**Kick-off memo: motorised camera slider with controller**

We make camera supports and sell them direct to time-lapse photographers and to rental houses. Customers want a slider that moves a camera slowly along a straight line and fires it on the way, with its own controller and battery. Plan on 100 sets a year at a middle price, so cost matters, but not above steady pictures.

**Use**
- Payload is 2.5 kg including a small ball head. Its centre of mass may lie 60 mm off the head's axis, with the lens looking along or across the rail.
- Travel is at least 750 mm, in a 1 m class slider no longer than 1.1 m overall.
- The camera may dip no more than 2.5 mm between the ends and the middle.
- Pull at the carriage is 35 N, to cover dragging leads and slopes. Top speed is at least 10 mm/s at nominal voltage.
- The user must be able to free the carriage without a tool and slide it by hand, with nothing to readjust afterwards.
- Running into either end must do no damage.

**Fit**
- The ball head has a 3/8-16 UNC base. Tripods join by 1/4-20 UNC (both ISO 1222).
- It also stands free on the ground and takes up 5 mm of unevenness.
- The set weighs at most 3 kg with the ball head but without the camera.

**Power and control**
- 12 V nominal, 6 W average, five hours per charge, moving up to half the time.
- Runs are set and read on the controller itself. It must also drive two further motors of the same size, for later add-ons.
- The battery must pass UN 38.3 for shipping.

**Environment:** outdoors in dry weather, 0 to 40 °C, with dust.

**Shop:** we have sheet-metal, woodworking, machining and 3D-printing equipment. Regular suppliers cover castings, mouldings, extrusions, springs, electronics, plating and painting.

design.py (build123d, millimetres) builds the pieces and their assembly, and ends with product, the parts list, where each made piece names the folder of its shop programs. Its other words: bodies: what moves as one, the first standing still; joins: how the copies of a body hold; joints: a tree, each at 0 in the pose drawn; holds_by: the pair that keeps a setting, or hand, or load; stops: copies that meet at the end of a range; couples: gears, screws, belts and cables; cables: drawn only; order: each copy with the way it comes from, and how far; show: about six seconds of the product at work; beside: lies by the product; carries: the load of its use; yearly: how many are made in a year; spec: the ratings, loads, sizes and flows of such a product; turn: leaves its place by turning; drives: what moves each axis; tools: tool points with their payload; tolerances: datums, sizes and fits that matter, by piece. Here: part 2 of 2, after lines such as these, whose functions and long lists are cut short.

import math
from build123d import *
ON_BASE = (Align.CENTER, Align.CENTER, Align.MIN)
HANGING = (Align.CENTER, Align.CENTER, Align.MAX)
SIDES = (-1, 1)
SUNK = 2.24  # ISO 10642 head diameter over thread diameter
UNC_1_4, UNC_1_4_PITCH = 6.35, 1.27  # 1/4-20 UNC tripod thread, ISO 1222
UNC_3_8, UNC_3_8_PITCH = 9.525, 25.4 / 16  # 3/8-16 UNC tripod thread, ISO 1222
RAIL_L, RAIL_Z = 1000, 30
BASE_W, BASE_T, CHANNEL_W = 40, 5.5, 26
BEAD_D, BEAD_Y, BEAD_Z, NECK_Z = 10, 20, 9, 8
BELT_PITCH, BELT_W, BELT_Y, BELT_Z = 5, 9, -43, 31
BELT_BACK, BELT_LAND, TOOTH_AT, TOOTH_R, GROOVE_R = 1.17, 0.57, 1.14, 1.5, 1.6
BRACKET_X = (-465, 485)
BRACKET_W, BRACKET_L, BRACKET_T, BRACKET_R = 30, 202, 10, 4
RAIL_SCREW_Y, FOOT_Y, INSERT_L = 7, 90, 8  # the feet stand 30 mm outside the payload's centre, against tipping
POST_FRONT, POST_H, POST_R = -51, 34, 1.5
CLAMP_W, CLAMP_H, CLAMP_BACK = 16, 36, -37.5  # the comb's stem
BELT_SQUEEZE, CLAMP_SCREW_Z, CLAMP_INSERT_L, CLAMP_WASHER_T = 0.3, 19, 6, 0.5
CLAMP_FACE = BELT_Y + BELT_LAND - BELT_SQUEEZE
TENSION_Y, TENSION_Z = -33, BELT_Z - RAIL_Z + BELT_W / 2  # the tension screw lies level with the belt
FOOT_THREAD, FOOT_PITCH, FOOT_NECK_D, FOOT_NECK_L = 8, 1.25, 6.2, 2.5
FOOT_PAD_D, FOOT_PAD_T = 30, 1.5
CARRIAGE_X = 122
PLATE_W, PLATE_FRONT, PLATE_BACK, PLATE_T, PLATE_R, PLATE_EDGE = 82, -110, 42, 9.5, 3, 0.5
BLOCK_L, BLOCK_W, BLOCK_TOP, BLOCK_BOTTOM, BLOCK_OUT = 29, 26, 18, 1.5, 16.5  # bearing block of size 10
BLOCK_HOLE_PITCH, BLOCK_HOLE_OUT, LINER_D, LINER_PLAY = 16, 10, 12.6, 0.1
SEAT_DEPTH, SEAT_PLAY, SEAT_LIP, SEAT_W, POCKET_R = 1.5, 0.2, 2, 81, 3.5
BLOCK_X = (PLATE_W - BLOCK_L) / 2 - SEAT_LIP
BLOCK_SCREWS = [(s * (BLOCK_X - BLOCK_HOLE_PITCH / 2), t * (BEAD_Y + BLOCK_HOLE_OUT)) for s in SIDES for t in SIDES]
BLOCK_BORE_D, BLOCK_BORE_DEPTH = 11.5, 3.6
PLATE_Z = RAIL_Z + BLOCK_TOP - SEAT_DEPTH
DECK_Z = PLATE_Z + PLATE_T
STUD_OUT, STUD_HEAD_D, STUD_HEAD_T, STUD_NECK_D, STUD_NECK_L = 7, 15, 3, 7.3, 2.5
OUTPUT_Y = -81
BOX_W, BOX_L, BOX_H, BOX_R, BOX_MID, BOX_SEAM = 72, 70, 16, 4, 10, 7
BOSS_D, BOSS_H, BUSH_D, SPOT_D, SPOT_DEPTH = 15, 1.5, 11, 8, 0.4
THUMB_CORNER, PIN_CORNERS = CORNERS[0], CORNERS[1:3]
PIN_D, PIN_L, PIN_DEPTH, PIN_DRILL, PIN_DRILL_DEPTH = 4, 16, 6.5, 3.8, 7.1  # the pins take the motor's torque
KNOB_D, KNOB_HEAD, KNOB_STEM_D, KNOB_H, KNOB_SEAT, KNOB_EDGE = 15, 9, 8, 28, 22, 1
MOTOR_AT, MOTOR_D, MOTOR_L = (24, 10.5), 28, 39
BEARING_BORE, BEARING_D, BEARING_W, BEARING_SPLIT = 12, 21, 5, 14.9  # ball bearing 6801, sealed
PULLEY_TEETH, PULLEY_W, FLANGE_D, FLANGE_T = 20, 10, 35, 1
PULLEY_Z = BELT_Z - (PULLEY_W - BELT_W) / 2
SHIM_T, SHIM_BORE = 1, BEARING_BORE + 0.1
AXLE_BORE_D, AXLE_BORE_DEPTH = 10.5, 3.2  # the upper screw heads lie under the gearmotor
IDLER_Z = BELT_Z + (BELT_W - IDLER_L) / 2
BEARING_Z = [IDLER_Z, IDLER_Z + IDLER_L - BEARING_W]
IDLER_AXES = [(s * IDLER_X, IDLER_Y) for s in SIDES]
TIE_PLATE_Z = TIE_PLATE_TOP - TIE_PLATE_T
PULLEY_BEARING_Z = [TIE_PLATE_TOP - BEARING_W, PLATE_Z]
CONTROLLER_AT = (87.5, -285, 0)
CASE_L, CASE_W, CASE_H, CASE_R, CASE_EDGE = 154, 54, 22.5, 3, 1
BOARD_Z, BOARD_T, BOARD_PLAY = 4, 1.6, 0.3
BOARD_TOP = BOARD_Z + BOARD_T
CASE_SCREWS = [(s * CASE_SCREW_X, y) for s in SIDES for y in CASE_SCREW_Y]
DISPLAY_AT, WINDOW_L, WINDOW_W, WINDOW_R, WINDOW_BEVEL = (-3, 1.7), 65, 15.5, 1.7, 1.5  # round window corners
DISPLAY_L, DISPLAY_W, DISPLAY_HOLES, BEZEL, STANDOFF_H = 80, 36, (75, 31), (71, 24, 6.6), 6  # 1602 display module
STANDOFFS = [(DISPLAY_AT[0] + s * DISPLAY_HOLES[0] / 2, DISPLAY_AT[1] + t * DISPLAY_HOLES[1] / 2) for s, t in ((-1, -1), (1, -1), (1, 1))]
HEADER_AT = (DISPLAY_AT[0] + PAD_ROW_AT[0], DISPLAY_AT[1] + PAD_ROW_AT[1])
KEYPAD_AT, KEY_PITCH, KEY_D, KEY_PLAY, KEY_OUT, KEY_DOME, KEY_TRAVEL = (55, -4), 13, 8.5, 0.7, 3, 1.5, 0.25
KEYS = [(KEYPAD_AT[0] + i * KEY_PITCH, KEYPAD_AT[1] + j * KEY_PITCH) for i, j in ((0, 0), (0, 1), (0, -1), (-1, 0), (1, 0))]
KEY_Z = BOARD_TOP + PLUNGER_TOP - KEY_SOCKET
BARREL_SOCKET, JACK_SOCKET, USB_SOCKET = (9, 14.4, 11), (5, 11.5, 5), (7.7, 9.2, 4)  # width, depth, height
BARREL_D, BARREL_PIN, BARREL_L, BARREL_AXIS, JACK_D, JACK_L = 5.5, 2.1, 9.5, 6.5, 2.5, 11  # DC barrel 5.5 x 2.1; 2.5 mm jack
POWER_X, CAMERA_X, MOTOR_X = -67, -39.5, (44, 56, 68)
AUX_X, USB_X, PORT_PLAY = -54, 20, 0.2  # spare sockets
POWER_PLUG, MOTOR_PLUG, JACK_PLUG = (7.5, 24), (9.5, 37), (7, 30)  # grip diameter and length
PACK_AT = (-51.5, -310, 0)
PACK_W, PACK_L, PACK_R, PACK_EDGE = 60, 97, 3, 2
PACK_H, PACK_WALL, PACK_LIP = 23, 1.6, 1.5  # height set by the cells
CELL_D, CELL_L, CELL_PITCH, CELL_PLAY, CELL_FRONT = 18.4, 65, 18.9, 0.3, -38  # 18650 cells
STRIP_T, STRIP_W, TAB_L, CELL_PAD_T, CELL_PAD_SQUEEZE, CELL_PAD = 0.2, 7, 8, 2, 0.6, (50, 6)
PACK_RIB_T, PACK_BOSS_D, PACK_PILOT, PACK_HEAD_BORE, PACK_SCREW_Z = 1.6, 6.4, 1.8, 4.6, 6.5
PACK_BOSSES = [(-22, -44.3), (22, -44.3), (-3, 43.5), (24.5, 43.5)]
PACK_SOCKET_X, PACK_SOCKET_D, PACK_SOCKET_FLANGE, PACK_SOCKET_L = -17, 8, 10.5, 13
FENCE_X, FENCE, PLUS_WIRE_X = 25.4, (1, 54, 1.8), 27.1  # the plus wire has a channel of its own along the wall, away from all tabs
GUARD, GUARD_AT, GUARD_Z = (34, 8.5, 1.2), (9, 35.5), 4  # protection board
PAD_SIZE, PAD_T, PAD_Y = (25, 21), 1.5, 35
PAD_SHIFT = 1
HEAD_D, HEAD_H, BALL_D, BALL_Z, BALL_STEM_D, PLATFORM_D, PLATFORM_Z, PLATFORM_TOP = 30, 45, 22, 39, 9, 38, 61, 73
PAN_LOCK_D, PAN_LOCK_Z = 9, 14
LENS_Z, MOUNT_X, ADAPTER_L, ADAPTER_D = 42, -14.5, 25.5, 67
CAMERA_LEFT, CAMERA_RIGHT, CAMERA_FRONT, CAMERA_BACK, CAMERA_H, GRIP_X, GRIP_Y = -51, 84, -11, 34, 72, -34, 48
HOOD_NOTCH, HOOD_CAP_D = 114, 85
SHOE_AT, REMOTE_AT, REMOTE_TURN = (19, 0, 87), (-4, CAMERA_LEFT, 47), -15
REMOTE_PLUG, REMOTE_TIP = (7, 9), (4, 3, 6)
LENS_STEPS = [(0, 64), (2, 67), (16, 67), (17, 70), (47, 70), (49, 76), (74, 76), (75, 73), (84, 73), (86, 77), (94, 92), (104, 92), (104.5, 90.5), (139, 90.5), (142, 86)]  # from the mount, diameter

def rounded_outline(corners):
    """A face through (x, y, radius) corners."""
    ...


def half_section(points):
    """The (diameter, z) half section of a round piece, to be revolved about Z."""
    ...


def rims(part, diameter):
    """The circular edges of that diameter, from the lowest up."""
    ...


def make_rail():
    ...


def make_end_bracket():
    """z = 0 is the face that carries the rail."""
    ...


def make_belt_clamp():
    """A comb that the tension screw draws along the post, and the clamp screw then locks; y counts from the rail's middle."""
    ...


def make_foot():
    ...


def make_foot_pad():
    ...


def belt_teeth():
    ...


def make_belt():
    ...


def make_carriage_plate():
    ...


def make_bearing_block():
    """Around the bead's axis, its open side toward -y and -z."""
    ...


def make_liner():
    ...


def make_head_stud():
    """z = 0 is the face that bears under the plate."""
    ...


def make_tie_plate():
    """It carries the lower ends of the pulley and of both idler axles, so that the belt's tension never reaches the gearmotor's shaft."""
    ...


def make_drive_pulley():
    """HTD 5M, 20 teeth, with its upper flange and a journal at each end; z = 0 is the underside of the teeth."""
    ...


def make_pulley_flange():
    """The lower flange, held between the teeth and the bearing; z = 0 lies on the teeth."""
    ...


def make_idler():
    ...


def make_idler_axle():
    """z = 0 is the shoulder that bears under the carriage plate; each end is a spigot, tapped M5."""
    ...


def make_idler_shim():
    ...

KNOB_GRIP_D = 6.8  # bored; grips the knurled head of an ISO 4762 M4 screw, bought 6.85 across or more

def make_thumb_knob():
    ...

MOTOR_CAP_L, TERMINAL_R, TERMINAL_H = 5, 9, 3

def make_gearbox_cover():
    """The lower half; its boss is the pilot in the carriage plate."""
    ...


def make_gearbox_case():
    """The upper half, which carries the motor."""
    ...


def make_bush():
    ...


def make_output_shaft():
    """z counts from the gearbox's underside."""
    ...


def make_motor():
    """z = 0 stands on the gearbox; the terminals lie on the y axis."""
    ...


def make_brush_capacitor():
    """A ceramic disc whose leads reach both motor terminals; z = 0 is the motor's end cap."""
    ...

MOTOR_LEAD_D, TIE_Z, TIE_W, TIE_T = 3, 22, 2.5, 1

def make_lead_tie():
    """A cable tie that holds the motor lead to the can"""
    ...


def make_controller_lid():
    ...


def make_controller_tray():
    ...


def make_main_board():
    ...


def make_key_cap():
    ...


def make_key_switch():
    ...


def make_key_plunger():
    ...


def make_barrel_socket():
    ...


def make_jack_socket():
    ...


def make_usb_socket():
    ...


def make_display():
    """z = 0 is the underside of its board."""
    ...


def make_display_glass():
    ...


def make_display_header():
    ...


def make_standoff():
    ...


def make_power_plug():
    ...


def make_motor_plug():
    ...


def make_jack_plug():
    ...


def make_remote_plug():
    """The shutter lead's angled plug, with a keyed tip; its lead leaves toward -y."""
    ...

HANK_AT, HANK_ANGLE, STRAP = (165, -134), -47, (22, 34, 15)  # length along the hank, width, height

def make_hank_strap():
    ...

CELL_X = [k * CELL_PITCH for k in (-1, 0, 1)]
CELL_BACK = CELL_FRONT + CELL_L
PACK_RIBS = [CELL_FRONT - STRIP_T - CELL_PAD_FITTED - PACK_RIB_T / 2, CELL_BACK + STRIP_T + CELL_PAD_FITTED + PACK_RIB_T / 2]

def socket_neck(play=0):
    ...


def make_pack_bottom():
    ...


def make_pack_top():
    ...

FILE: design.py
def make_cell():
    with BuildPart() as cell:
        Cylinder(CELL_D / 2, CELL_L - 1.2, align=ON_BASE)
        chamfer(rims(cell, CELL_D), 0.4)
        Cylinder(3.3, CELL_L, align=ON_BASE)
    return cell.part


def nickel_strip(span, tab_x):
    """It lies on the cell ends in the xz plane; its solder tab points down."""
    with BuildPart() as strip:
        Box(span + STRIP_W, STRIP_T, STRIP_W)
        with Locations((tab_x, 0, 0)):
            Box(4, STRIP_T, TAB_L, align=HANGING)
    return strip.part


def make_link_strip():
    return nickel_strip(CELL_PITCH, 0)


def make_end_strip():
    return nickel_strip(0, 0)


def make_cell_pad():
    with BuildPart() as pad:
        with BuildSketch():
            RectangleRounded(*CELL_PAD, 1)
        extrude(amount=CELL_PAD_T)
    return pad.part


def make_protection_board():
    with BuildPart() as board:
        Box(*GUARD, align=ON_BASE)
        with Locations((0, 1, GUARD[2])), GridLocations(8, 0, 3, 1):
            Box(5, 4, 1.5, align=ON_BASE)
    return board.part


def make_pack_socket():
    """z = 0 is the outer face of the wall that its groove takes; the lugs point down."""
    with BuildPart() as socket:
        extrude(socket_neck(), 2 - PACK_SOCKET_L)
        with Locations((0, 0, 0), (0, 0, -PACK_WALL - 1.1)):
            Cylinder(PACK_SOCKET_FLANGE / 2, 1, align=ON_BASE)
        with Locations((0, 0, 1)):
            Hole(BARREL_D / 2, BARREL_L + 0.5)
        Cylinder(1, BARREL_L, align=HANGING)
        with Locations(*[(s * 2.5, 0, 0.5 - BARREL_L) for s in SIDES]):
            Box(0.4, 2, PACK_SOCKET_L - BARREL_L + 0.5, align=HANGING)
    return socket.part


def make_fastening_pad():
    with BuildPart() as pad:
        with BuildSketch():
            RectangleRounded(*PAD_SIZE, 1)
        extrude(amount=PAD_T)
    return pad.part


# ---------------------------------------------------------------- payload
def make_head_body():
    with BuildPart() as body:
        revolve(half_section([(0, 0), (HEAD_D - 1, 0), (HEAD_D, 0.5), (HEAD_D, 8), (HEAD_D - 2, 8), (HEAD_D - 2, 9), (HEAD_D, 9), (HEAD_D, HEAD_H - 5),
                              (HEAD_D - 6, HEAD_H), (0, HEAD_H)]), Axis.Z)
        with Locations(Location((0, 0, 28), (0, -90, 0))):  # wing knob of the friction lock
            Cylinder(7, HEAD_D / 2 + 5, align=ON_BASE)
        with BuildSketch(Plane.YZ.offset(-HEAD_D / 2 - 2)):
            with Locations((0, 28)):
                SlotOverall(23, 9, rotation=55)
        extrude(amount=-9)
        with Locations(Location((0, 1 - HEAD_D / 2, PAN_LOCK_Z), (90, 0, 0))):  # pan lock
            Cylinder(PAN_LOCK_D / 2, 3, align=ON_BASE)
            with Locations((0, 0, 3)):
                Hole(PAN_LOCK_D / 4, 1.5)
        with Locations((0, 0, BALL_Z)):
            Sphere(BALL_D / 2 + 0.02, mode=Mode.SUBTRACT)
        Cylinder(UNC_3_8 / 2, STUD_OUT + 2, align=ON_BASE, mode=Mode.SUBTRACT)
    return body.part


def make_head_ball():
    """z = 0 is the ball's centre."""
    with BuildPart() as ball:
        Sphere(BALL_D / 2)
        Cylinder(BALL_STEM_D / 2, PLATFORM_Z - BALL_Z, align=ON_BASE)
        with Locations((0, 0, PLATFORM_Z - BALL_Z)):
            Cylinder(PLATFORM_D / 2, PLATFORM_TOP - PLATFORM_Z, align=ON_BASE)
        chamfer(rims(ball, PLATFORM_D)[0], 3)
        with Locations((0, 0, PLATFORM_TOP - BALL_Z)):
            Cylinder(UNC_1_4 / 2, 5, align=ON_BASE)
    return ball.part


TOP_DISPLAY_AT, TOP_DISPLAY = (12, 38), (19, 20, 1)


def make_camera():
    """A mirrorless body; the origin is its tripod socket and the lens looks toward -x."""
    with BuildPart() as camera:
        extrude(rounded_outline([(CAMERA_BACK, CAMERA_LEFT, 8), (CAMERA_BACK, CAMERA_RIGHT, 18), (GRIP_X, CAMERA_RIGHT, 22), (GRIP_X, GRIP_Y, 13),
                                 (CAMERA_FRONT, GRIP_Y, 8), (CAMERA_FRONT, CAMERA_LEFT, 10)]), CAMERA_H, dir=(0, 0, 1))
        fillet(camera.edges().group_by(Axis.Z)[-1], 7)
        fillet(camera.edges().group_by(Axis.Z)[0], 3)
        for z, front, width, radius in ((58, CAMERA_FRONT + 0.5, 80, 12), (74, -14, 58, 14), (83, -9, 40, 12), (SHOE_AT[2], 0, 28, 8)):  # viewfinder hump
            with BuildSketch(Plane.XY.offset(z)):
                with Locations((front, 0)):
                    RectangleRounded(CAMERA_BACK - 1.5 - front, width, radius, align=(Align.MIN, Align.CENTER))
        loft()
        with BuildSketch(Plane.YZ.offset(CAMERA_BACK - 8)):  # eyepiece
            with Locations((0, 69)):
                RectangleRounded(32, 25, 7)
        extrude(amount=19)
        with BuildSketch(Plane.YZ.offset(CAMERA_BACK + 10)):  # eyecup
            with Locations((0, 69)):
                RectangleRounded(37, 28, 8)
                RectangleRounded(22, 16, 4, mode=Mode.SUBTRACT)
        extrude(amount=7)
        with BuildSketch(Plane.YZ.offset(CAMERA_BACK - 1)):  # rear screen
            with Locations((-2, 29)):
                RectangleRounded(80, 48, 3)
        extrude(amount=3)
        with Locations(Location((MOUNT_X, 0, LENS_Z), (0, 90, 0))):
            Cylinder(ADAPTER_D / 2 + 0.5, 10, align=ON_BASE)
            Cylinder(27, 3, align=ON_BASE, mode=Mode.SUBTRACT)
        for x, y, d, height in ((19, 60, 21, 6), (19, 60, 11, 7), (15, -38, 17, 4), (-22, 65, 10, 1.5), (-4, 60, 16, 3), (4, 76, 5, 1)):  # dials, shutter button, strap anchor
            with Locations((x, y, CAMERA_H - 4)):
                Cylinder(d / 2, 4 + height, align=ON_BASE)
        with Locations(Location((-12, 65, CAMERA_H - 5), (0, 90, 0))):  # front dial
            Cylinder(8, 4.5)
        with Locations(Location((3, CAMERA_LEFT - 1, CAMERA_H - 8), (50, 0, 0))):  # left strap anchor
            Cylinder(7.5, 6)
        with Locations(Location((11, CAMERA_RIGHT, CAMERA_H - 9), (0, 90, 0))):  # right strap eye
            Torus(3, 1.2)
        with Locations(Location((CAMERA_BACK - 4, 50, CAMERA_H - 22), (0, 90, 0))):  # thumb rest
            Cone(11, 7, 8, align=ON_BASE)
        with Locations((*TOP_DISPLAY_AT, CAMERA_H + 1)):
            Box(*TOP_DISPLAY[:2], TOP_DISPLAY[2] + 1, align=HANGING, mode=Mode.SUBTRACT)
        with Locations(Location(REMOTE_AT, (90, 0, REMOTE_TURN))):
            Cylinder(4, 4, align=HANGING)
            Box(*REMOTE_TIP, align=HANGING, mode=Mode.SUBTRACT)
        Cylinder(UNC_1_4 / 2, 6.5, align=ON_BASE, mode=Mode.SUBTRACT)
    return camera.part


def make_hot_shoe():
    """ISO 518 accessory shoe."""
    with BuildPart() as shoe:
        with BuildSketch(Plane.YZ):
            Rectangle(21, 3.6, align=(Align.CENTER, Align.MIN))
            for width, z in ((18.6, 0.8), (12.5, 1.8)):
                with Locations((0, z)):
                    Rectangle(width, 2, align=(Align.CENTER, Align.MIN), mode=Mode.SUBTRACT)
        extrude(amount=9, both=True)
        with Locations((0, 0, 0.8)):  # flash contacts
            Cylinder(2, 0.3, align=ON_BASE)
            with Locations((5, 0)), GridLocations(2.5, 5, 2, 2):
                Cylinder(0.8, 0.3, align=ON_BASE)
    return shoe.part


def make_top_display():
    with BuildPart() as display:
        Box(*TOP_DISPLAY, align=HANGING)
    return display.part


def make_mount_adapter():
    """Along +z from the camera's mount."""
    with BuildPart() as adapter:
        revolve(half_section([(48, -3), (54, -3), (54, 0), (ADAPTER_D - 2, 0), (ADAPTER_D - 2, 3), (ADAPTER_D, 4), (ADAPTER_D, ADAPTER_L - 3), (ADAPTER_D - 2, ADAPTER_L - 2),
                              (ADAPTER_D - 2, ADAPTER_L), (54, ADAPTER_L), (54, ADAPTER_L - 3), (48, ADAPTER_L - 3)]), Axis.Z)
        with Locations((0, 0, 9), (0, 0, 19)):  # seams of the grip ring
            Torus(ADAPTER_D / 2, 0.4, mode=Mode.SUBTRACT)
    return adapter.part


def make_lens():
    """A wide-angle lens with its hood and cap, along +z from its mount; +x is up."""
    (ring_start, ring_d), (ring_end, _) = LENS_STEPS[5:7]
    with BuildPart() as lens:
        revolve(half_section([(0, -3), (54, -3), (54, 0), *[(d, z) for z, d in LENS_STEPS], (78, LENS_STEPS[-1][0]), (76, LENS_STEPS[-1][0] - 2), (0, LENS_STEPS[-1][0] - 2)]), Axis.Z)
        with BuildSketch(Plane.XY.offset(ring_start + 1.5)):  # ribs of the focus ring
            with PolarLocations(ring_d / 2, 40):
                Rectangle(1.4, 2)
        extrude(amount=ring_end - ring_start - 3, mode=Mode.SUBTRACT)
        for angle in (45, 135, 225, 315):  # notches between the hood's four petals
            with BuildSketch(Plane.YZ.rotated((0, 0, angle)).offset(HOOD_CAP_D / 2 - 8)):
                add(rounded_outline([(0, HOOD_NOTCH, 6), (24, LENS_STEPS[-1][0] + 1, 0), (-24, LENS_STEPS[-1][0] + 1, 0)]))
            extrude(amount=14, mode=Mode.SUBTRACT)
        with Locations((0, 0, HOOD_NOTCH - 4)):
            Cylinder(HOOD_CAP_D / 2, LENS_STEPS[-1][0] - HOOD_NOTCH + 2, align=ON_BASE)
        with Locations(Location((0, 0, 25), -22)), Locations((0, -34, 0)):  # focus switch
            Box(22, 9, 13)
        with Locations((35, 0, 29)):  # distance window
            Box(3, 24, 9, mode=Mode.SUBTRACT)
    return lens.part


# ---------------------------------------------------------------- standard parts
def cap_screw(d, length):
    """ISO 4762."""
    with BuildPart() as screw:
        Cylinder({3: 5.5, 4: 7, 5: 8.5}[d] / 2, d, align=ON_BASE)
        Cylinder(d / 2, length, align=HANGING)
        with BuildSketch(Plane.XY.offset(d)):
            RegularPolygon({3: 2.5, 4: 3, 5: 4}[d] / 2, 6, major_radius=False)
        extrude(amount=-d / 2, mode=Mode.SUBTRACT)
    return screw.part


def sunk_screw(d, length):
    """ISO 10642; z = 0 is the top of its head."""
    with BuildPart() as screw:
        Cone(d / 2, SUNK * d / 2, (SUNK - 1) * d / 2, align=HANGING)
        Cylinder(d / 2, length, align=HANGING)
        with BuildSketch():
            RegularPolygon(d / 3, 6, major_radius=False)
        extrude(amount=-d / 3, mode=Mode.SUBTRACT)
    return screw.part


def button_screw(d, length, head_d, head_h):
    """ISO 7380."""
    with BuildPart() as screw:
        Cylinder(head_d / 2, head_h, align=ON_BASE)
        fillet(rims(screw, head_d)[-1], 0.8 * head_h)
        Cylinder(d / 2, length, align=HANGING)
        with BuildSketch(Plane.XY.offset(head_h)):
            RegularPolygon(d / 3, 6, major_radius=False)
        extrude(amount=-d / 3, mode=Mode.SUBTRACT)
    return screw.part


def pan_screw(d, length, head_d, head_h):
    """ISO 7045, and pan-head tapping screws."""
    with BuildPart() as screw:
        Cylinder(head_d / 2, head_h, align=ON_BASE)
        fillet(rims(screw, head_d)[-1], head_h / 2)
        Cylinder(d / 2, length, align=HANGING)
        with Locations((0, 0, head_h)), PolarLocations(0, 2, angular_range=180):
            Box(head_d / 2, d / 5, head_h / 2, align=HANGING, mode=Mode.SUBTRACT)
    return screw.part


def sleeve(outer, bore, length, align=ON_BASE):
    with BuildPart() as part:
        Cylinder(outer / 2, length, align=align)
        if bore:
            Hole(bore / 2)
    return part.part


def hex_nut(d, across_flats, height):
    """ISO 4032."""
    with BuildPart() as nut:
        with BuildSketch():
            RegularPolygon(across_flats / 2, 6, major_radius=False)
            Circle(d / 2, mode=Mode.SUBTRACT)
        extrude(amount=height)
    return nut.part


# ---------------------------------------------------------------- places
OVER = Rot(180, 0, 0)
TO_BACK = Rot(-90, 0, 0)  # turns +z toward +y
CARRIAGE = Pos(CARRIAGE_X, 0, 0)
GEARBOX = Pos(CARRIAGE_X, OUTPUT_Y, DECK_Z)
MOTOR = GEARBOX * Pos(*MOTOR_AT, BOX_H)
FRONT_TOOTH = min(belt_teeth(), key=lambda tooth: tooth.Y)
PULLEY_TURN = round(math.degrees(math.atan2(FRONT_TOOTH.X, OUTPUT_Y - FRONT_TOOTH.Y)), 1)  # the pulley's grooves take the belt's teeth
OUTPUT = Pos(CARRIAGE_X, OUTPUT_Y, 0)
PULLEY = OUTPUT * Pos(Z=PULLEY_Z) * Rot(0, 0, PULLEY_TURN)
IDLERS = [CARRIAGE * Pos(*p) for p in IDLER_AXES]
BEARINGS = [*[p * Pos(Z=z) for p in IDLERS for z in BEARING_Z], *[OUTPUT * Pos(Z=z) for z in PULLEY_BEARING_Z]]
BLOCKS = [Pos(CARRIAGE_X + s * BLOCK_X, t * BEAD_Y, RAIL_Z + BEAD_Z) * Rot(0, 0, 90 - 90 * t) for s in SIDES for t in SIDES]
BRACKETS = [Pos(x, 0, RAIL_Z) for x in BRACKET_X]
TENSIONERS = [p * Pos(0, TENSION_Y, TENSION_Z) * Rot(0, 90 * s, 0) for p, s in zip(BRACKETS, SIDES)]  # +z points away from the carriage
FEET = [Pos(x, s * FOOT_Y, 0) for x in BRACKET_X for s in SIDES]
CAMERA = Pos(CARRIAGE_X, 0, DECK_Z + PLATFORM_TOP)
MOUNT = CAMERA * Pos(MOUNT_X, 0, LENS_Z) * Rot(0, -90, 0)
REMOTE = CAMERA * Pos(*REMOTE_AT) * Rot(90, 0, REMOTE_TURN)
CONTROLLER = Pos(*CONTROLLER_AT)
DISPLAY = CONTROLLER * Pos(*DISPLAY_AT, BOARD_TOP + STANDOFF_H)
PACK = Pos(*PACK_AT) * Pos(0, 0, PACK_H / 2)
PACK_PORT = PACK * Pos(PACK_SOCKET_X, PACK_L / 2, 0) * TO_BACK
HANK = Pos(*HANK_AT, 0) * Rot(0, 0, HANK_ANGLE)
STRIP_FRONT, STRIP_BACK = CELL_FRONT - STRIP_T / 2, CELL_BACK + STRIP_T / 2


def port(x, height=0):
    return CONTROLLER * Pos(x, CASE_W / 2, BOARD_TOP + height)


# ---------------------------------------------------------------- leads
def at(place, x=0, y=0, z=0):
    return tuple((place * Pos(x, y, z)).position)


def lead(d, *runs, finish="black rubber"):
    """A cable through runs of (body, points); at each point it heads from the point before to the one after."""
    stops = [(body, Vector(*p)) for body, points in runs for p in points]
    legs = [(b[1] - a[1]).normalized() for a, b in zip(stops, stops[1:])]
    ways = [legs[0], *[(a + b).normalized() for a, b in zip(legs, legs[1:])], legs[-1]]
    return {"d": d, "finish": finish, "through": [[body, [round(c, 2) for c in p], [round(c, 3) for c in way]] for (body, p), way in zip(stops, ways)]}


def hank(place, loops, length, width, waist, low, rise):
    """Loops of spare lead, drawn together in the middle; they start and end there."""
    points = []
    for k in range(loops):
        z, spread = low + rise * (k % 4), 1 - 0.3 * (k // 4)
        reach, half, middle = length / 2 - 3.5 * (k * 3 % 4), width / 2 - 3 * (k % 4), waist / 2 * spread
        for s in (1, -1):
            points += [at(place, s * x, s * y, z) for x, y in ((0, -middle), (STRAP[0] * 0.6, -middle), (reach - half, -half), (reach - 0.3 * half, -0.7 * half), (reach, 0),
                                                               (reach - 0.3 * half, 0.7 * half), (reach - half, half), (STRAP[0] * 0.6, middle))]
    return points


def eights(place, loops, length, width, low, rise):
    """Spare lead laid in figures of eight, each smaller than the one under it; they start and end in the middle."""
    points = []
    for k in range(loops):
        z, shrink = low + rise * k, k / loops
        reach, half, turned = length / 2 * (1 - 0.3 * shrink), width / 2 * (1 - 0.7 * shrink), place * Pos(Y=4 * (k % 3 - 1)) * Rot(0, 0, 5 * (k % 3 - 1))
        for s in (1, -1):
            points += [at(turned, s * x, y, z + (s + 1) * rise / 2) for x, y in ((0, 0), (0.55 * reach, -0.8 * half), (reach - 0.4 * half, -0.8 * half), (reach, 0), (reach - 0.4 * half, 0.8 * half), (0.55 * reach, 0.8 * half))]
    return points


def coil(spine, radius, pitch):
    """Close turns round a line, four points to a turn."""
    line = Edge.make_spline([Vector(*p) for p in spine])
    count = 4 * round(line.length / pitch)
    points = []
    for k in range(count + 1):
        across = Vector(0, 0, 1).cross(line % (k / count)).normalized()
        up = (line % (k / count)).cross(across)
        points.append(tuple(line @ (k / count) + (across * math.cos(k * math.pi / 2) + up * math.sin(k * math.pi / 2)) * radius))
    return points


def tail(place, length):
    """The first two points of a lead that leaves a plug along its +z."""
    return [at(place, z=length), at(place, z=length + 8)]


POWER_PORT, MOTOR_PORT = port(POWER_X, BARREL_AXIS) * TO_BACK, port(MOTOR_X[0], BARREL_AXIS) * TO_BACK
CAMERA_PORT = port(CAMERA_X, JACK_SOCKET[2] / 2) * TO_BACK
LEAD_BESIDE_CAN = (MOTOR_D + MOTOR_LEAD_D) / 2 + 0.1
SPLIT = at(MOTOR, LEAD_BESIDE_CAN, 0, MOTOR_L - 4)

power_lead = lead(2.6, ("frame", [*tail(PACK_PORT, POWER_PLUG[1] + 1), (-62, -207, 6), (-48, -195, 3), (-23, -189, 2), (1, -191, 3), (14, -200, 7), *tail(POWER_PORT, POWER_PLUG[1])[::-1]]))
motor_lead = lead(
    MOTOR_LEAD_D,
    ("frame", [*tail(MOTOR_PORT, MOTOR_PLUG[1]), (139, -202, 7), (156, -186, 2), (161, -170, 2), (152, -150, 2), at(HANK, -22, -22, 2), at(HANK, -34, -12, 3), at(HANK, -20, -9, 3),
               *hank(HANK, 7, 100, 30, 20, 3, 3), at(HANK, 0, -2, 12), at(HANK, 24, -9, 15), at(HANK, 34, 2, 15), at(HANK, 20, 10, 18), at(HANK, -10, 10, 19), (158, -106, 20)]),
    ("carriage", [(167, -99, 38), (168, -96, 56), (165, -87, 72), at(MOTOR, LEAD_BESIDE_CAN, 0, TIE_Z - 7), at(MOTOR, LEAD_BESIDE_CAN, 0, TIE_Z + 5), SPLIT]))
motor_cores = [lead(1.2, ("carriage", [SPLIT, at(MOTOR, LEAD_BESIDE_CAN, s, MOTOR_L - 1), at(MOTOR, 12, s * 4, MOTOR_L + 3), at(MOTOR, 6, s * TERMINAL_R, MOTOR_L + 2.4), at(MOTOR, 1.4, s * TERMINAL_R, MOTOR_L + 2.2)]))
               for s in SIDES]
SHUTTER_HANK = Pos(32, -143, 0) * Rot(0, 0, -9)
shutter_lead = lead(
    2.6,
    ("frame", [*tail(CAMERA_PORT, JACK_PLUG[1]), (51, -205, 6), (59, -188, 5), (72, -172, 8), (82, -152, 12), (74, -130, 15), (52, -133, 18), at(SHUTTER_HANK, -6, 17, 17), at(SHUTTER_HANK, -34, 20, 14),
               at(SHUTTER_HANK, -48, 6, 9), at(SHUTTER_HANK, -26, 6, 3), *eights(SHUTTER_HANK, 6, 106, 42, 1.5, 2.6), (32, -153, 12), (50, -176, 2), (68, -185, 1.5), (77, -196, 1.5), (68, -204, 1.5), (55, -198, 1.5),
               (38, -178, 1.5), (6, -165, 1.5), (-24, -148, 1.5), (-37, -130, 1.5), (-41, -110, 3)]),
    ("carriage", [*coil([(-36, -99, 7), (-8, -102, 7), (22, -96, 18), (51, -96, 38), (66, -94, 54), (79, -91, 73)], 4.6, 3.4), (85, -84, 84), (97, -75, 105), (105, -66, 125)]),
    ("head", [at(REMOTE, 0, -REMOTE_PLUG[1] - 20, 5), at(REMOTE, 0, -REMOTE_PLUG[1] - 8, 3), at(REMOTE, 0, -REMOTE_PLUG[1], 3)]))


def pack_wire(finish, *points):
    return lead(1.2, ("frame", [at(PACK, *p) for p in points]), finish=finish + " plastic")


WIRE_Z, FLOOR_WIRE_Z, GUARD_TOP = -7.4, -9.1, GUARD_Z + GUARD[2] - PACK_H / 2
GUARD_EDGE, LUG_Y = GUARD_AT[1] - GUARD[1] / 2 + 1, PACK_L / 2 - PACK_SOCKET_L
pack_wires = [
    pack_wire("black", (CELL_X[0], STRIP_BACK, WIRE_Z), (CELL_X[0] + 0.5, 31, WIRE_Z), (-14, 33.5, -6), (-7, GUARD_EDGE + 1, GUARD_TOP + 0.6)),
    pack_wire("yellow", (-CELL_PITCH / 2, STRIP_FRONT, WIRE_Z), (-CELL_PITCH / 2, 0, WIRE_Z), (-CELL_PITCH / 2, 27, WIRE_Z), (-8, 30.6, -5.6), (-3, GUARD_EDGE, GUARD_TOP + 0.6)),
    pack_wire("blue", (CELL_PITCH / 2, STRIP_BACK, WIRE_Z), (CELL_PITCH / 2, 30, -5.6), (CELL_PITCH / 2, GUARD_EDGE, GUARD_TOP + 0.6)),
    pack_wire("red", (CELL_X[2] + 2, STRIP_FRONT, WIRE_Z), (23.5, STRIP_FRONT, -8.4), (PLUS_WIRE_X, CELL_FRONT + 4, FLOOR_WIRE_Z), (PLUS_WIRE_X, CELL_FRONT + 10, FLOOR_WIRE_Z), (PLUS_WIRE_X, CELL_BACK - 8, FLOOR_WIRE_Z),
              (PLUS_WIRE_X, CELL_BACK - 2, FLOOR_WIRE_Z), (26.6, 30, -5.6), (24.5, GUARD_EDGE + 0.5, GUARD_TOP + 0.6)),
    pack_wire("red", (-6, GUARD_AT[1] + 1.5, GUARD_TOP + 0.6), (-9, GUARD_AT[1] + 1, -1.5), (PACK_SOCKET_X + 2.5, LUG_Y + 0.5, 0)),
    pack_wire("black", (-6, GUARD_AT[1] - 0.5, GUARD_TOP + 0.6), (-11, 33, -2.5), (-17, 33, -0.5), (PACK_SOCKET_X - 2.5, LUG_Y + 0.5, 0)),
]


if __name__ == "__main__":
    end_bracket, belt_clamp, foot, foot_pad, lock_nut = make_end_bracket(), make_belt_clamp(), make_foot(), make_foot_pad(), hex_nut(FOOT_THREAD, 13, 6.8)
    block, liner, idler, axle, shim = make_bearing_block(), make_liner(), make_idler(), make_idler_axle(), make_idler_shim()
    key_cap, key_switch, key_plunger = make_key_cap(), make_key_switch(), make_key_plunger()
    barrel_socket, jack_socket, standoff, power_plug = make_barrel_socket(), make_jack_socket(), make_standoff(), make_power_plug()
    cell, link_strip, end_strip, cell_pad, fastening_pad = make_cell(), make_link_strip(), make_end_strip(), make_cell_pad(), make_fastening_pad()
    rail_screw, clamp_screw, block_screw, idler_screw = pan_screw(5, 12, 9.5, 3.7), cap_screw(3, 10), button_screw(6, 12, 10.5, 3.3), button_screw(5, 12, 9.5, 2.75)
    tension_screw, display_screw, case_screw, pack_screw = pan_screw(4, 20, 8, 3.1), pan_screw(2, 4, 4, 1.6), sunk_screw(3, 12), pan_screw(2.2, 9.5, 4.2, 1.8)
    foot_insert, rail_insert, clamp_insert = sleeve(9, 8, INSERT_L, HANGING), sleeve(6, 5, INSERT_L, HANGING), sleeve(4, 3, CLAMP_INSERT_L, HANGING)
    tension_insert, clamp_washer, torque_pin = sleeve(5, 4, INSERT_L, HANGING), sleeve(7, 3.2, CLAMP_WASHER_T), sleeve(PIN_D, 0, PIN_L)
    inner_ring, outer_ring = sleeve(BEARING_SPLIT, BEARING_BORE, BEARING_W), sleeve(BEARING_D, BEARING_SPLIT + 0.4, BEARING_W)
    assembly = Compound(children=[
        Pos(0, 0, RAIL_Z) * make_rail(),  # Rail-1
        *[p * end_bracket for p in BRACKETS],  # End bracket
        *[p * Pos(0, s * RAIL_SCREW_Y, 0) * rail_insert for p in BRACKETS for s in SIDES],  # Rail insert
        *[p * Pos(0, s * RAIL_SCREW_Y, BASE_T) * rail_screw for p in BRACKETS for s in SIDES],  # Rail screw
        *[p * Pos(Z=RAIL_Z - BRACKET_T) * OVER * foot_insert for p in FEET],  # Foot insert
        *[p * Pos(Z=FOOT_PAD_T) * foot for p in FEET],  # Foot
        *[p * foot_pad for p in FEET],  # Foot pad
        *[p * Pos(Z=RAIL_Z - BRACKET_T) * OVER * lock_nut for p in FEET],  # Lock nut
        *[p * belt_clamp for p in BRACKETS],  # Belt clamp
        *[p * Pos(0, CLAMP_FACE, CLAMP_SCREW_Z) * TO_BACK * clamp_insert for p in BRACKETS],  # Clamp insert
        *[p * Pos(0, CLAMP_BACK, CLAMP_SCREW_Z) * TO_BACK * clamp_washer for p in BRACKETS],  # Clamp washer
        *[p * Pos(0, CLAMP_BACK + CLAMP_WASHER_T, CLAMP_SCREW_Z) * TO_BACK * clamp_screw for p in BRACKETS],  # Clamp screw
        *[p * Pos(Z=INSERT_L / 2) * tension_insert for p in TENSIONERS],  # Tension insert
        *[p * Pos(Z=BRACKET_W / 2) * tension_screw for p in TENSIONERS],  # Tension screw
        CARRIAGE * Pos(Z=BELT_Z) * make_belt(),  # Belt-1
        CARRIAGE * Pos(Z=PLATE_Z) * make_carriage_plate(),  # Carriage plate-1
        *[p * block for p in BLOCKS],  # Bearing block
        *[p * liner for p in BLOCKS],  # Liner
        *[CARRIAGE * Pos(x, y, DECK_Z - BLOCK_BORE_DEPTH) * block_screw for x, y in BLOCK_SCREWS],  # Block screw
        CARRIAGE * Pos(Z=PLATE_Z) * make_head_stud(),  # Head stud-1
        GEARBOX * make_gearbox_cover(),  # Gearbox cover-1
        GEARBOX * make_gearbox_case(),  # Gearbox case-1
        GEARBOX * Pos(Z=BOX_H + BOSS_H) * make_bush(),  # Bush-1
        GEARBOX * Rot(0, 0, PULLEY_TURN) * make_output_shaft(),  # Output shaft-1
        MOTOR * make_motor(),  # Motor-1
        MOTOR * Pos(Z=MOTOR_L) * make_brush_capacitor(),  # Brush capacitor-1
        MOTOR * Pos(Z=TIE_Z) * make_lead_tie(),  # Lead tie-1
        *[GEARBOX * Pos(*p, -PIN_DEPTH) * torque_pin for p in PIN_CORNERS],  # Torque pin
        GEARBOX * Pos(*THUMB_CORNER, BOX_H) * make_thumb_knob(),  # Thumb knob-1
        GEARBOX * Pos(*THUMB_CORNER, BOX_H + KNOB_SEAT) * cap_screw(4, 45),  # Thumb screw-1
        PULLEY * make_drive_pulley(),  # Drive pulley-1
        PULLEY * make_pulley_flange(),  # Pulley flange-1
        *[p * Pos(Z=IDLER_Z) * idler for p in IDLERS],  # Idler
        *[p * outer_ring for p in BEARINGS],  # Bearing outer ring
        *[p * inner_ring for p in BEARINGS],  # Bearing inner ring
        *[p * Pos(Z=z - SHIM_T) * shim for p in IDLERS for z in BEARING_Z],  # Idler shim
        *[p * Pos(Z=PLATE_Z) * axle for p in IDLERS],  # Idler axle
        CARRIAGE * Pos(Z=TIE_PLATE_Z) * make_tie_plate(),  # Tie plate-1
        *[p * Pos(Z=DECK_Z - AXLE_BORE_DEPTH) * idler_screw for p in IDLERS],  # Idler screw
        *[p * Pos(Z=TIE_PLATE_Z) * OVER * idler_screw for p in IDLERS],  # Idler screw
        CARRIAGE * Pos(Z=DECK_Z) * make_head_body(),  # Head body-1
        CARRIAGE * Pos(Z=DECK_Z + BALL_Z) * make_head_ball(),  # Head ball-1
        CAMERA * make_camera(),  # Camera-1
        CAMERA * Pos(*SHOE_AT) * make_hot_shoe(),  # Hot shoe-1
        CAMERA * Pos(*TOP_DISPLAY_AT, CAMERA_H) * make_top_display(),  # Top display-1
        MOUNT * make_mount_adapter(),  # Mount adapter-1
        MOUNT * Pos(Z=ADAPTER_L) * make_lens(),  # Lens-1
        REMOTE * make_remote_plug(),  # Remote plug-1
        CONTROLLER * make_controller_tray(),  # Controller tray-1
        CONTROLLER * make_controller_lid(),  # Controller lid-1
        CONTROLLER * Pos(Z=BOARD_Z) * make_main_board(),  # Main board-1
        *[CONTROLLER * Pos(*p) * OVER * case_screw for p in CASE_SCREWS],  # Case screw
        *[port(x) * barrel_socket for x in (POWER_X, *MOTOR_X)],  # Barrel socket
        *[port(x) * jack_socket for x in (CAMERA_X, AUX_X)],  # Jack socket
        port(USB_X) * make_usb_socket(),  # USB socket-1
        *[CONTROLLER * Pos(*p, BOARD_TOP) * key_switch for p in KEYS],  # Key switch
        *[CONTROLLER * Pos(*p, BOARD_TOP) * key_plunger for p in KEYS],  # Key plunger
        *[CONTROLLER * Pos(*p, KEY_Z) * key_cap for p in KEYS],  # Key cap
        DISPLAY * make_display(),  # Display-1
        DISPLAY * Pos(Z=BOARD_T + BEZEL[2] - 2) * make_display_glass(),  # Display glass-1
        CONTROLLER * Pos(*HEADER_AT, BOARD_TOP) * make_display_header(),  # Display header-1
        *[CONTROLLER * Pos(*p, BOARD_TOP) * standoff for p in STANDOFFS],  # Standoff
        *[CONTROLLER * Pos(*p, BOARD_Z) * OVER * display_screw for p in STANDOFFS],  # Display screw
        *[CONTROLLER * Pos(*p, BOARD_TOP + STANDOFF_H + BOARD_T) * display_screw for p in STANDOFFS],  # Display screw
        POWER_PORT * power_plug,  # Power plug-1
        PACK_PORT * Pos(Z=1) * power_plug,  # Power plug-2
        MOTOR_PORT * make_motor_plug(),  # Motor plug-1
        CAMERA_PORT * make_jack_plug(),  # Jack plug-1
        HANK * make_hank_strap(),  # Hank strap-1
        PACK * make_pack_bottom(),  # Pack bottom-1
        PACK * make_pack_top(),  # Pack top-1
        *[PACK * Pos(*p, PACK_SCREW_Z - PACK_H / 2) * OVER * pack_screw for p in PACK_BOSSES],  # Pack screw
        *[PACK * Pos(x, y) * Rot(turn, 0, 0) * cell for x, y, turn in zip(CELL_X, (CELL_BACK, CELL_FRONT, CELL_BACK), (90, -90, 90))],  # Cell
        *[PACK * Pos(s * CELL_PITCH / 2, y) * link_strip for s, y in zip(SIDES, (STRIP_FRONT, STRIP_BACK))],  # Link strip
        *[PACK * Pos(s * CELL_PITCH, y) * end_strip for s, y in zip(SIDES, (STRIP_BACK, STRIP_FRONT))],  # End strip
        *[PACK * Pos(0, y - s * PACK_RIB_T / 2) * Rot(s * 90, 0, 0) * cell_pad for s, y in zip(SIDES, PACK_RIBS)],  # Cell pad
        PACK * Pos(*GUARD_AT, GUARD_Z - PACK_H / 2) * make_protection_board(),  # Protection board-1
        PACK_PORT * make_pack_socket(),  # Pack socket-1
        *[PACK * Pos(0, PAD_SHIFT + s * PAD_Y, PACK_H / 2) * fastening_pad for s in SIDES],  # Fastening pad
    ])


def copies(name, count):
    return [f"{name}-{k + 1}" for k in range(count)]


def made(folder, material, finish, **more):
    return {"folder": folder, "material": material, "finish": finish, **more}


def bought(name, material, finish, grams, **more):
    return {"bought": name, "material": material, "finish": finish, "grams": grams, **more}


def thread(male, d, pitch, start, end):
    return {"male": male, "d": d, "pitch": pitch, "from": list(start), "to": list(end)}


def put(names, way=None, travel=30, **more):
    return {"put": [names] if isinstance(names, str) else names, **({"from": list(way), "travel": travel} if way else {}), **more}


def bearing(k):
    return [f"Bearing outer ring-{k}", f"Bearing inner ring-{k}"]


def spindle(name, place):
    return {"name": name, "type": "hinge", "on": "carriage", "moves": name, "at": at(place), "axis": UP}


UP, DOWN, BACK, FRONT, LEFT, RIGHT = (0, 0, 1), (0, 0, -1), (0, 1, 0), (0, -1, 0), (-1, 0, 0), (1, 0, 0)
ALUMINIUM, STAINLESS, ACETAL = "aluminium 6061-T6", "stainless steel 303", "acetal (POM)"
GUIDE_BLOCK = "dry-running bearing block size 10 with polymer liner"
GEARMOTOR = "brushed DC motor with flat spur gearbox, 12 V 0.47 A, 8.75 rpm, 2 N m rated, 6 N m momentary, hardened steel gears 585:1, 8 mm D-shaft"
BALL_HEAD = "mini ball head for 4 kg with friction lock, 3/8-16 base, 1/4-20 screw"
CAMERA_BODY = "mirrorless camera with mount adapter and wide-angle lens"

TACTILE = "tactile switch 4.5 x 4.5 x 9, 1.6 N, with its return dome"
LCD = "LCD module 1602, 5 V, with backlight"
GEARMOTOR_PARTS = ["Gearbox cover-1", "Gearbox case-1", "Bush-1", "Motor-1", "Output shaft-1"]
KEY_NAMES = ["enter key", "up key", "down key", "left key", "right key"]
STROKE = [x + s * (BRACKET_W + PLATE_W) / 2 - CARRIAGE_X for x, s in zip(BRACKET_X, (1, -1))]
OUTPUT_RPM = 8.75
BELT_FORCE = 100  # N: 1.6 of the gearmotor's 2 N m, on the pulley's pitch radius
STALL_FORCE = 135  # N: the steady push at the bridge's limit of 0.49 A
BUMP_FORCE = 300  # N: for a moment, if the carriage meets a post at full speed and the rotor's 0.11 J run out; 4.8 N m at the gearmotor
BELT_TENSION = BELT_FORCE  # N: so the trailing strand stays taut at the rated pull, anywhere on the stroke

product = {
    "name": "Motorised time-lapse camera slider with controller",
    "yearly": 100,
    "pieces": {
        "Rail": made("rail", "aluminium 6063-T6", "#55595a hard anodised"),
        "End bracket": made("end_bracket", "PETG", "white plastic"),
        "Belt clamp": made("belt_clamp", "PETG", "white plastic"),
        "Foot": made("foot", "free-cutting steel 11SMnPb30", "chrome"),
        "Foot pad": made("foot_pad", "rubber", "black rubber"),
        "Carriage plate": made("carriage_plate", ALUMINIUM, "white paint", threads=[thread(False, UNC_3_8, UNC_3_8_PITCH, (0, 0, 0), (0, 0, PLATE_T))]),
        "Head stud": made("head_stud", STAINLESS, "stainless steel", threads=[thread(True, UNC_3_8, UNC_3_8_PITCH, (0, 0, STUD_NECK_L), (0, 0, PLATE_T + STUD_OUT))]),
        "Drive pulley": made("drive_pulley", ALUMINIUM, "aluminium"),
        "Pulley flange": made("pulley_flange", ALUMINIUM, "aluminium"),
        "Tie plate": made("tie_plate", ALUMINIUM, "aluminium"),
        "Idler": made("idler", ACETAL, "black plastic"),
        "Idler axle": made("idler_axle", STAINLESS, "stainless steel"),
        "Idler shim": made("idler_shim", STAINLESS, "stainless steel"),
        "Thumb knob": made("thumb_knob", ACETAL, "black plastic"),
        "Controller lid": made("controller_lid", ALUMINIUM, "#14191e anodised"),
        "Controller tray": made("controller_tray", ALUMINIUM, "#14191e anodised"),
        "Main board": made("main_board", "FR4", "green plastic"),
        "Key cap": made("key_cap", ACETAL, "#1c4fb8 plastic"),
        "Pack top": made("pack_top", "PA12", "#1c2328 plastic"),
        "Pack bottom": made("pack_bottom", "PA12", "#1c2328 plastic"),
        "Cell pad": made("cell_pad", "foam", "dark grey plastic"),
        "Fastening pad": made("fastening_pad", "fabric", "#05050a rubber"),
        "Belt": bought("open timing belt HTD 5M, 9 wide, glass cords", "rubber", "black rubber", 36),
        "Bearing block": bought(GUIDE_BLOCK, "zinc", "zinc", 40, threads=[thread(False, 6, 1, (s * BLOCK_HOLE_PITCH / 2, BLOCK_HOLE_OUT, BLOCK_TOP - BEAD_Z), (s * BLOCK_HOLE_PITCH / 2, BLOCK_HOLE_OUT, BLOCK_BOTTOM + 3 - BEAD_Z)) for s in SIDES]),
        "Liner": bought(GUIDE_BLOCK, ACETAL, "#e0cf9a plastic", 1.3),
        "Gearbox cover": bought(GEARMOTOR, "zinc", "#5a7080 paint", 90),
        "Gearbox case": bought(GEARMOTOR, "zinc", "#5a7080 paint", 120),
        "Bush": bought(GEARMOTOR, "bronze", "bronze", 2),
        "Motor": bought(GEARMOTOR, "steel", "black paint", 75),
        "Output shaft": bought(GEARMOTOR, "steel", "steel", 16),
        "Brush capacitor": bought("ceramic disc capacitor 100 nF 50 V", "ceramic", "#b8b0a0 plastic", 0.2),
        "Lead tie": bought("cable tie 2.5 x 140", "PA6", "black plastic", 0.4),
        "Torque pin": {"bought": "ISO2338 4x16"},
        "Bearing outer ring": {"bought": "BEARING 6801"},
        "Bearing inner ring": {"bought": "BEARING 6801"},
        "Rail screw": {"bought": "ISO7045 M5x12"},
        "Rail insert": {"bought": "INSERT M5x8"},
        "Foot insert": {"bought": "INSERT M8x8"},
        "Clamp insert": {"bought": "INSERT M3x6"},
        "Lock nut": {"bought": "ISO4032 M8"},
        "Clamp screw": {"bought": "ISO4762 M3x10"},
        "Clamp washer": {"bought": "ISO7089 M3"},
        "Tension insert": {"bought": "INSERT M4x8"},
        "Tension screw": {"bought": "ISO7045 M4x20"},
        "Block screw": {"bought": "ISO7380 M6x12"},
        "Thumb screw": {"bought": "ISO4762 M4x45", "finish": "blackened steel"},
        "Idler screw": {"bought": "ISO7380 M5x12"},
        "Case screw": {"bought": "ISO10642 M3x12"},
        "Display screw": {"bought": "ISO7045 M2x4"},
        "Pack screw": {"bought": "TAPPING 2.2x9.5"},
        "Standoff": bought("hexagon spacer M2 x 6, tapped through", "brass", "brass", 0.5, threads=[thread(False, 2, 0.4, (0, 0, 0), (0, 0, STANDOFF_H))]),
        "Barrel socket": bought("board socket for DC barrel plug 5.5 x 2.1, 24 V 5 A", "PBT-GF30", "black plastic", 1.5),
        "Jack socket": bought("board socket for 2.5 mm jack, three poles", "PBT-GF30", "black plastic", 0.4),
        "USB socket": bought("USB mini-B board socket", "steel", "steel", 0.6),
        "Key switch": bought(TACTILE, "PA6", "black plastic", 0.15),
        "Key plunger": bought(TACTILE, "PA6", "black plastic", 0.05),
        "Display": bought(LCD, "FR4", "#15301f plastic", 25),
        "Display glass": bought(LCD, "glass", "#7d948c plastic", 5),
        "Display header": bought("pin header 1 x 16, pitch 2.54", "brass", "black plastic", 1),
        "Power plug": bought("moulded DC barrel plug 5.5 x 2.1 on the power lead, 3 A", "PVC", "black plastic", 3),
        "Motor plug": bought("moulded DC barrel plug 5.5 x 2.1 on the 2 m motor lead, 3 A", "PVC", "black plastic", 5),
        "Jack plug": bought("moulded 2.5 mm three-pole plug on the shutter lead", "PVC", "black plastic", 2),
        "Remote plug": bought("angled three-pole camera plug on the shutter lead", "PVC", "black plastic", 2),
        "Hank strap": bought("hook-and-loop cable strap", "fabric", "#05050a rubber", 1.5),
        "Cell": bought("lithium-ion cell 18650, 3.7 V 2700 mAh, in a sleeved steel can with an insulating ring", "steel DC01", "#a58ad0 plastic", 45),
        "Link strip": bought("nickel-plated cell link 0.2 x 7 with solder tab", "steel DC01", "nickel", 0.35),
        "End strip": bought("nickel-plated cell tab 0.2 x 7", "steel DC01", "nickel", 0.12),
        "Protection board": bought("3S lithium-ion protection board 12.6 V 4 A with balancing and thermistor", "FR4", "green plastic", 2),
        "Pack socket": bought("panel socket for DC barrel plug 5.5 x 2.1 with two flats and solder lugs, 3 A", "PBT-GF30", "black plastic", 1.5),
        "Head body": bought(BALL_HEAD, "aluminium", "#10151c paint", 85, threads=[thread(False, UNC_3_8, UNC_3_8_PITCH, (0, 0, 0), (0, 0, STUD_OUT + 2))]),
        "Head ball": bought(BALL_HEAD, "aluminium", "#10151c paint", 50),
        "Camera": bought(CAMERA_BODY, "magnesium", "#12161a plastic", 730, prop=True),
        "Hot shoe": bought(CAMERA_BODY, "steel", "chrome", 4, prop=True),
        "Top display": bought(CAMERA_BODY, "glass", "#5a6c80 plastic", 1, prop=True),
        "Mount adapter": bought(CAMERA_BODY, "aluminium", "#12161a paint", 110, prop=True),
        "Lens": bought(CAMERA_BODY, "aluminium", "#141c24 plastic", 950, prop=True),
    },
    "bodies": {
        "frame": ["Rail-1"],
        "carriage": ["Carriage plate-1", *copies("Bearing block", 4), *copies("Liner", 4), *copies("Block screw", 4), "Head stud-1", *GEARMOTOR_PARTS[:-1],
                     *copies("Torque pin", 2), "Thumb knob-1", "Thumb screw-1", "Brush capacitor-1", "Lead tie-1", "Tie plate-1", *copies("Idler axle", 2),
                     *copies("Idler shim", 4), *copies("Idler screw", 4), *copies("Bearing inner ring", 4), "Bearing outer ring-5", "Bearing outer ring-6", "Head body-1"],
        "output": ["Output shaft-1", "Drive pulley-1", "Pulley flange-1", "Bearing inner ring-5", "Bearing inner ring-6"],
        "left idler": ["Idler-1", "Bearing outer ring-1", "Bearing outer ring-2"],
        "right idler": ["Idler-2", "Bearing outer ring-3", "Bearing outer ring-4"],
        "head": ["Head ball-1", "Camera-1", "Hot shoe-1", "Top display-1", "Mount adapter-1", "Lens-1", "Remote plug-1"],
        **{name: [f"Key plunger-{k}", f"Key cap-{k}"] for k, name in enumerate(KEY_NAMES, 1)},
    },
    "joins": [
        *[[f"{insert}-{k + 1}", f"End bracket-{k // 2 + 1}", "press"] for insert in ("Rail insert", "Foot insert") for k in range(4)],
        *[[f"Clamp insert-{k}", f"End bracket-{k}", "press"] for k in (1, 2)],
        *[[f"Tension insert-{k}", f"Belt clamp-{k}", "press"] for k in (1, 2)],
        *[[f"Foot pad-{k}", f"Foot-{k}", "glue"] for k in range(1, 5)],
        *[[pin, "Carriage plate-1", "press"] for pin in copies("Torque pin", 2)],
        *[[f"Bearing inner ring-{k}", "Drive pulley-1", "press"] for k in (5, 6)], ["Bearing outer ring-6", "Carriage plate-1", "press"],
        *[[f"Bearing outer ring-{k + 1}", f"Idler-{k // 2 + 1}", "press"] for k in range(4)],
        ["Thumb knob-1", "Thumb screw-1", "press"], ["Brush capacitor-1", "Motor-1", "solder"], ["Lead tie-1", "Motor-1", "tie"],
        *[[part, "Main board-1", "solder"] for part in (*copies("Barrel socket", 4), *copies("Jack socket", 2), "USB socket-1", *copies("Key switch", 5), "Display header-1")],
        ["Display header-1", "Display-1", "solder"],
        *[[f"Key cap-{k}", f"Key plunger-{k}", "press"] for k in range(1, 6)],
        ["Power plug-1", "Barrel socket-1", "press"], ["Motor plug-1", "Barrel socket-2", "press"], ["Jack plug-1", "Jack socket-1", "press"], ["Power plug-2", "Pack socket-1", "press"],
        *[[strip, f"Cell-{k}", "weld"] for strip, k in (("End strip-1", 1), ("Link strip-1", 1), ("Link strip-1", 2), ("Link strip-2", 2), ("Link strip-2", 3), ("End strip-2", 3))],
        ["Protection board-1", "Pack bottom-1", "glue"],  # by double-sided tape
        *[[pad, "Pack bottom-1", "glue"] for pad in copies("Cell pad", 2)],
        *[[pad, "Pack top-1", "glue"] for pad in copies("Fastening pad", 2)],
    ],
    "joints": [
        {"name": "slide", "type": "slide", "on": "frame", "moves": "carriage", "at": [CARRIAGE_X, 0, RAIL_Z + BEAD_Z], "axis": RIGHT, "range": STROKE},
        *[spindle(name, place * Pos(Z=BELT_Z + BELT_W / 2)) for name, place in zip(("output", "left idler", "right idler"), (OUTPUT, *IDLERS))],
        # The head itself goes 30 degrees each way; forward the lens meets the rail first, and sideways the camera meets the motor
        {"name": "head", "type": "ball", "on": "carriage", "moves": "head", "at": [CARRIAGE_X, 0, DECK_Z + BALL_Z], "axis": UP,
         "range": {"tilt": [-28, 30], "lean": [-19, 30], "turn": [-180, 180]}, "holds_by": ["Head ball-1", "Head body-1"]},
        *[{"name": name, "type": "slide", "on": "frame", "moves": name, "at": at(CONTROLLER, *p, BOARD_TOP + 2), "axis": DOWN, "range": [0, KEY_TRAVEL],
           "holds_by": [f"Key plunger-{k}", f"Key switch-{k}"]} for k, (name, p) in enumerate(zip(KEY_NAMES, KEYS), 1)],
    ],
    "stops": [{"joint": "slide", "at": end, "between": ["Carriage plate-1", bracket]} for end, bracket in zip(STROKE, copies("End bracket", 2))],
    "couples": [{"follows": "output", "drive": "slide", "ratio": -360 / (PULLEY_TEETH * BELT_PITCH), "between": ["Drive pulley-1", "Belt-1"]}],
    "drives": [{"joint": "slide", "by": ["Motor-1", "Output shaft-1"], "rated": BELT_FORCE, "peak": STALL_FORCE,
                "speed": round(OUTPUT_RPM * PULLEY_TEETH * BELT_PITCH / 60, 1), "brake": False}],
    "tools": [{"on": "Head stud-1", "at": [CARRIAGE_X, 0, DECK_Z], "payload_kg": 2.5}],
    "carries": [{"on": ["Carriage plate-1"], "newtons": 25}],
    "beside": ["Pack bottom-1", "Hank strap-1"],
    # Supply: 11.1 V (12.6 V full), 2700 mAh, from three cells through the 4 A protection board and the pack socket; the power lead
    #   takes it to the controller's first barrel socket, a 2 A resettable fuse and a polarity diode.
    # Logic: 5 V, 0.1 A, from the regulator on the main board, for the microcontroller, keys and display (through its header).
    # Motor: 0.47 A rated, held to 0.49 A by the first of three H-bridges; the motor lead reaches it from the second barrel socket.
    #   Each bridge's shunt reports its current to the microcontroller, which cuts a stalled motor off within 0.1 s. So the carriage
    #   finds both posts at a creep, where the bump stays near the steady push, and a run is timed to end short of them.
    # Camera: focus and shutter contacts of two optocouplers, through the first jack socket and the shutter lead.
    # End switches or a trigger may be plugged into the second jack socket. There is no encoder, brake or fan;
    #   the enter key stops the bridges, and pulling the power plug cuts them off.
    "cables": [power_lead, motor_lead, *motor_cores, shutter_lead, *pack_wires],
    # Head stud and idler screws go in with thread locker. The block screws are tightened once the carriage is on the rail.
    # While the pulley is pressed into its upper bearing, a drift through the pilot's seat backs the inner ring.
    # The belt is fed in by turning the pulley. The tension screws draw it to 100 N, when 5 N press the middle of the whole free strand
    #   10 mm aside; then the clamp screws lock the combs.
    "order": [
        put("Rail-1"),
        {"group": "carriage", "steps": [
            put("Carriage plate-1"),
            put("Head stud-1", DOWN),
            *[put([f"Bearing block-{k}", f"Liner-{k}"], DOWN) for k in range(1, 5)],
            put(copies("Block screw", 4), UP), put(copies("Torque pin", 2), UP),
            put(copies("Idler axle", 2), DOWN), put(copies("Idler screw", 2), UP),
            *[step for k in (1, 2) for step in (
                {"group": f"idler {k}", "steps": [put(f"Idler-{k}"), put(bearing(2 * k - 1), DOWN), put(f"Idler shim-{2 * k}", UP), put(bearing(2 * k), UP)]},
                put(f"@idler {k}", DOWN), put(f"Idler shim-{2 * k - 1}", DOWN))],
            {"group": "pulley", "steps": [put("Drive pulley-1"), put("Pulley flange-1", DOWN), put(bearing(5), DOWN)]},
            put(bearing(6), DOWN), put("@pulley", DOWN, 40), put("Tie plate-1", DOWN), put(copies("Idler screw", 4)[2:], DOWN)]},
        put("@carriage", RIGHT, RAIL_L / 2),
        *[step for k in (1, 2) for step in (
            {"group": f"bracket {k}", "steps": [
                put(f"End bracket-{k}"), put([f"Rail insert-{2 * k - j}" for j in (1, 0)], UP), put([f"Foot insert-{2 * k - j}" for j in (1, 0)], DOWN), put(f"Clamp insert-{k}", BACK),
                *[s for n in (2 * k - 1, 2 * k) for s in ({"group": f"foot {n}", "steps": [put(f"Foot-{n}"), put(f"Foot pad-{n}", DOWN), put(f"Lock nut-{n}", UP)]}, put(f"@foot {n}", DOWN))]]},
            put(f"@bracket {k}", DOWN, 50), put([f"Rail screw-{2 * k - j}" for j in (1, 0)], UP))],
        put("Belt-1", in_place="threaded"),
        *[step for k, way in ((1, LEFT), (2, RIGHT)) for step in (
            {"group": f"comb {k}", "steps": [put(f"Belt clamp-{k}"), put(f"Tension insert-{k}", way)]}, put(f"@comb {k}", UP, 40), put(f"Tension screw-{k}", way))],
        put(copies("Clamp washer", 2), BACK), put(copies("Clamp screw", 2), BACK),
        {"group": "gearmotor", "steps": [put(GEARMOTOR_PARTS), put("Brush capacitor-1", UP)]}, put("@gearmotor", UP, 40),
        {"group": "thumb screw", "steps": [put("Thumb knob-1"), put("Thumb screw-1", UP, 60)]}, put("@thumb screw", UP, 60),
        {"group": "controller", "steps": [
            put("Controller tray-1"),
            {"group": "board", "steps": [
                put("Main board-1"),
                put([*copies("Barrel socket", 4), *copies("Jack socket", 2), "USB socket-1", "Display header-1"], UP),
                *[put([f"Key switch-{k}", f"Key plunger-{k}"], UP) for k in range(1, 6)],
                put(copies("Standoff", 3), UP), put(copies("Display screw", 3), DOWN),
                put(["Display-1", "Display glass-1"], UP), put(copies("Display screw", 6)[3:], UP), put(copies("Key cap", 5), UP)]},
            put("@board", UP), put("Controller lid-1", UP), put(copies("Case screw", 4), DOWN)]},
        put("@controller", UP),
        {"group": "pack", "steps": [
            put("Pack bottom-1"), put("Protection board-1", UP), put("Pack socket-1", UP), put(copies("Cell pad", 2), UP),
            {"group": "cells", "steps": [put("Cell-1"), put("Cell-2", UP), put("Cell-3", UP), put(["Link strip-1", "End strip-2"], FRONT), put(["Link strip-2", "End strip-1"], BACK)]},
            put("@cells", UP), put("Pack top-1", UP), put(copies("Pack screw", 4), DOWN), put(copies("Fastening pad", 2), UP)]},
        put("@pack", UP),
        put(["Head body-1", "Head ball-1"], UP),
        put(["Camera-1", "Hot shoe-1", "Top display-1", "Mount adapter-1", "Lens-1"], UP), put("Remote plug-1", FRONT),
        put([*copies("Power plug", 2), "Motor plug-1", "Jack plug-1"], BACK),
        put("Lead tie-1", in_place="tied"), put("Hank strap-1", UP),
    ],
    "show": [
        {"move": {"enter key": KEY_TRAVEL}, "seconds": 0.3}, {"move": {"enter key": 0}, "seconds": 0.3},
        {"move": {"slide": -360}, "seconds": 1.5, "steady": True},
        {"move": {"head.turn": 35}, "seconds": 0.6},
        *[{"move": {"slide": x}, "seconds": 0.8} for x in (-250, -80, 90, 260)],
    ],
    "tolerances": {
        "Carriage plate": {"features": [{"at": [s * BLOCK_X + t * (BLOCK_L + SEAT_PLAY) / 2, BEAD_Y, SEAT_DEPTH / 2], "place": 0.05} for s in SIDES for t in SIDES]},
        "Thumb knob": {"features": [{"at": [KNOB_GRIP_D / 2, 0, (KNOB_SEAT + KNOB_H) / 2], "size": "H8"}]},
    },
    "spec": {
        "grams": 2750,
        "volts": 12, "watts": 6, "run_hours": 5,
        "size": [RAIL_L, None, None],
        "mates": [["Rail-1", "1/4-20"]],
        "work": [{"drive": "output", "by": "motor", "out": "slide", "travel": STROKE[1] - STROKE[0], "newtons": 35, "rated": 2000}],
        "loads": [{"on": "Belt clamp-2", "newtons": BELT_TENSION + STALL_FORCE, "way": LEFT, "at": at(BRACKETS[1], 0, BELT_Y + TOOTH_AT, TENSION_Z)},
                  {"on": "End bracket-2", "newtons": BUMP_FORCE, "way": RIGHT, "at": [BRACKET_X[1] - BRACKET_W / 2, (POST_FRONT + CLAMP_FACE) / 2, PLATE_Z + PLATE_T / 2]}],
    },
}
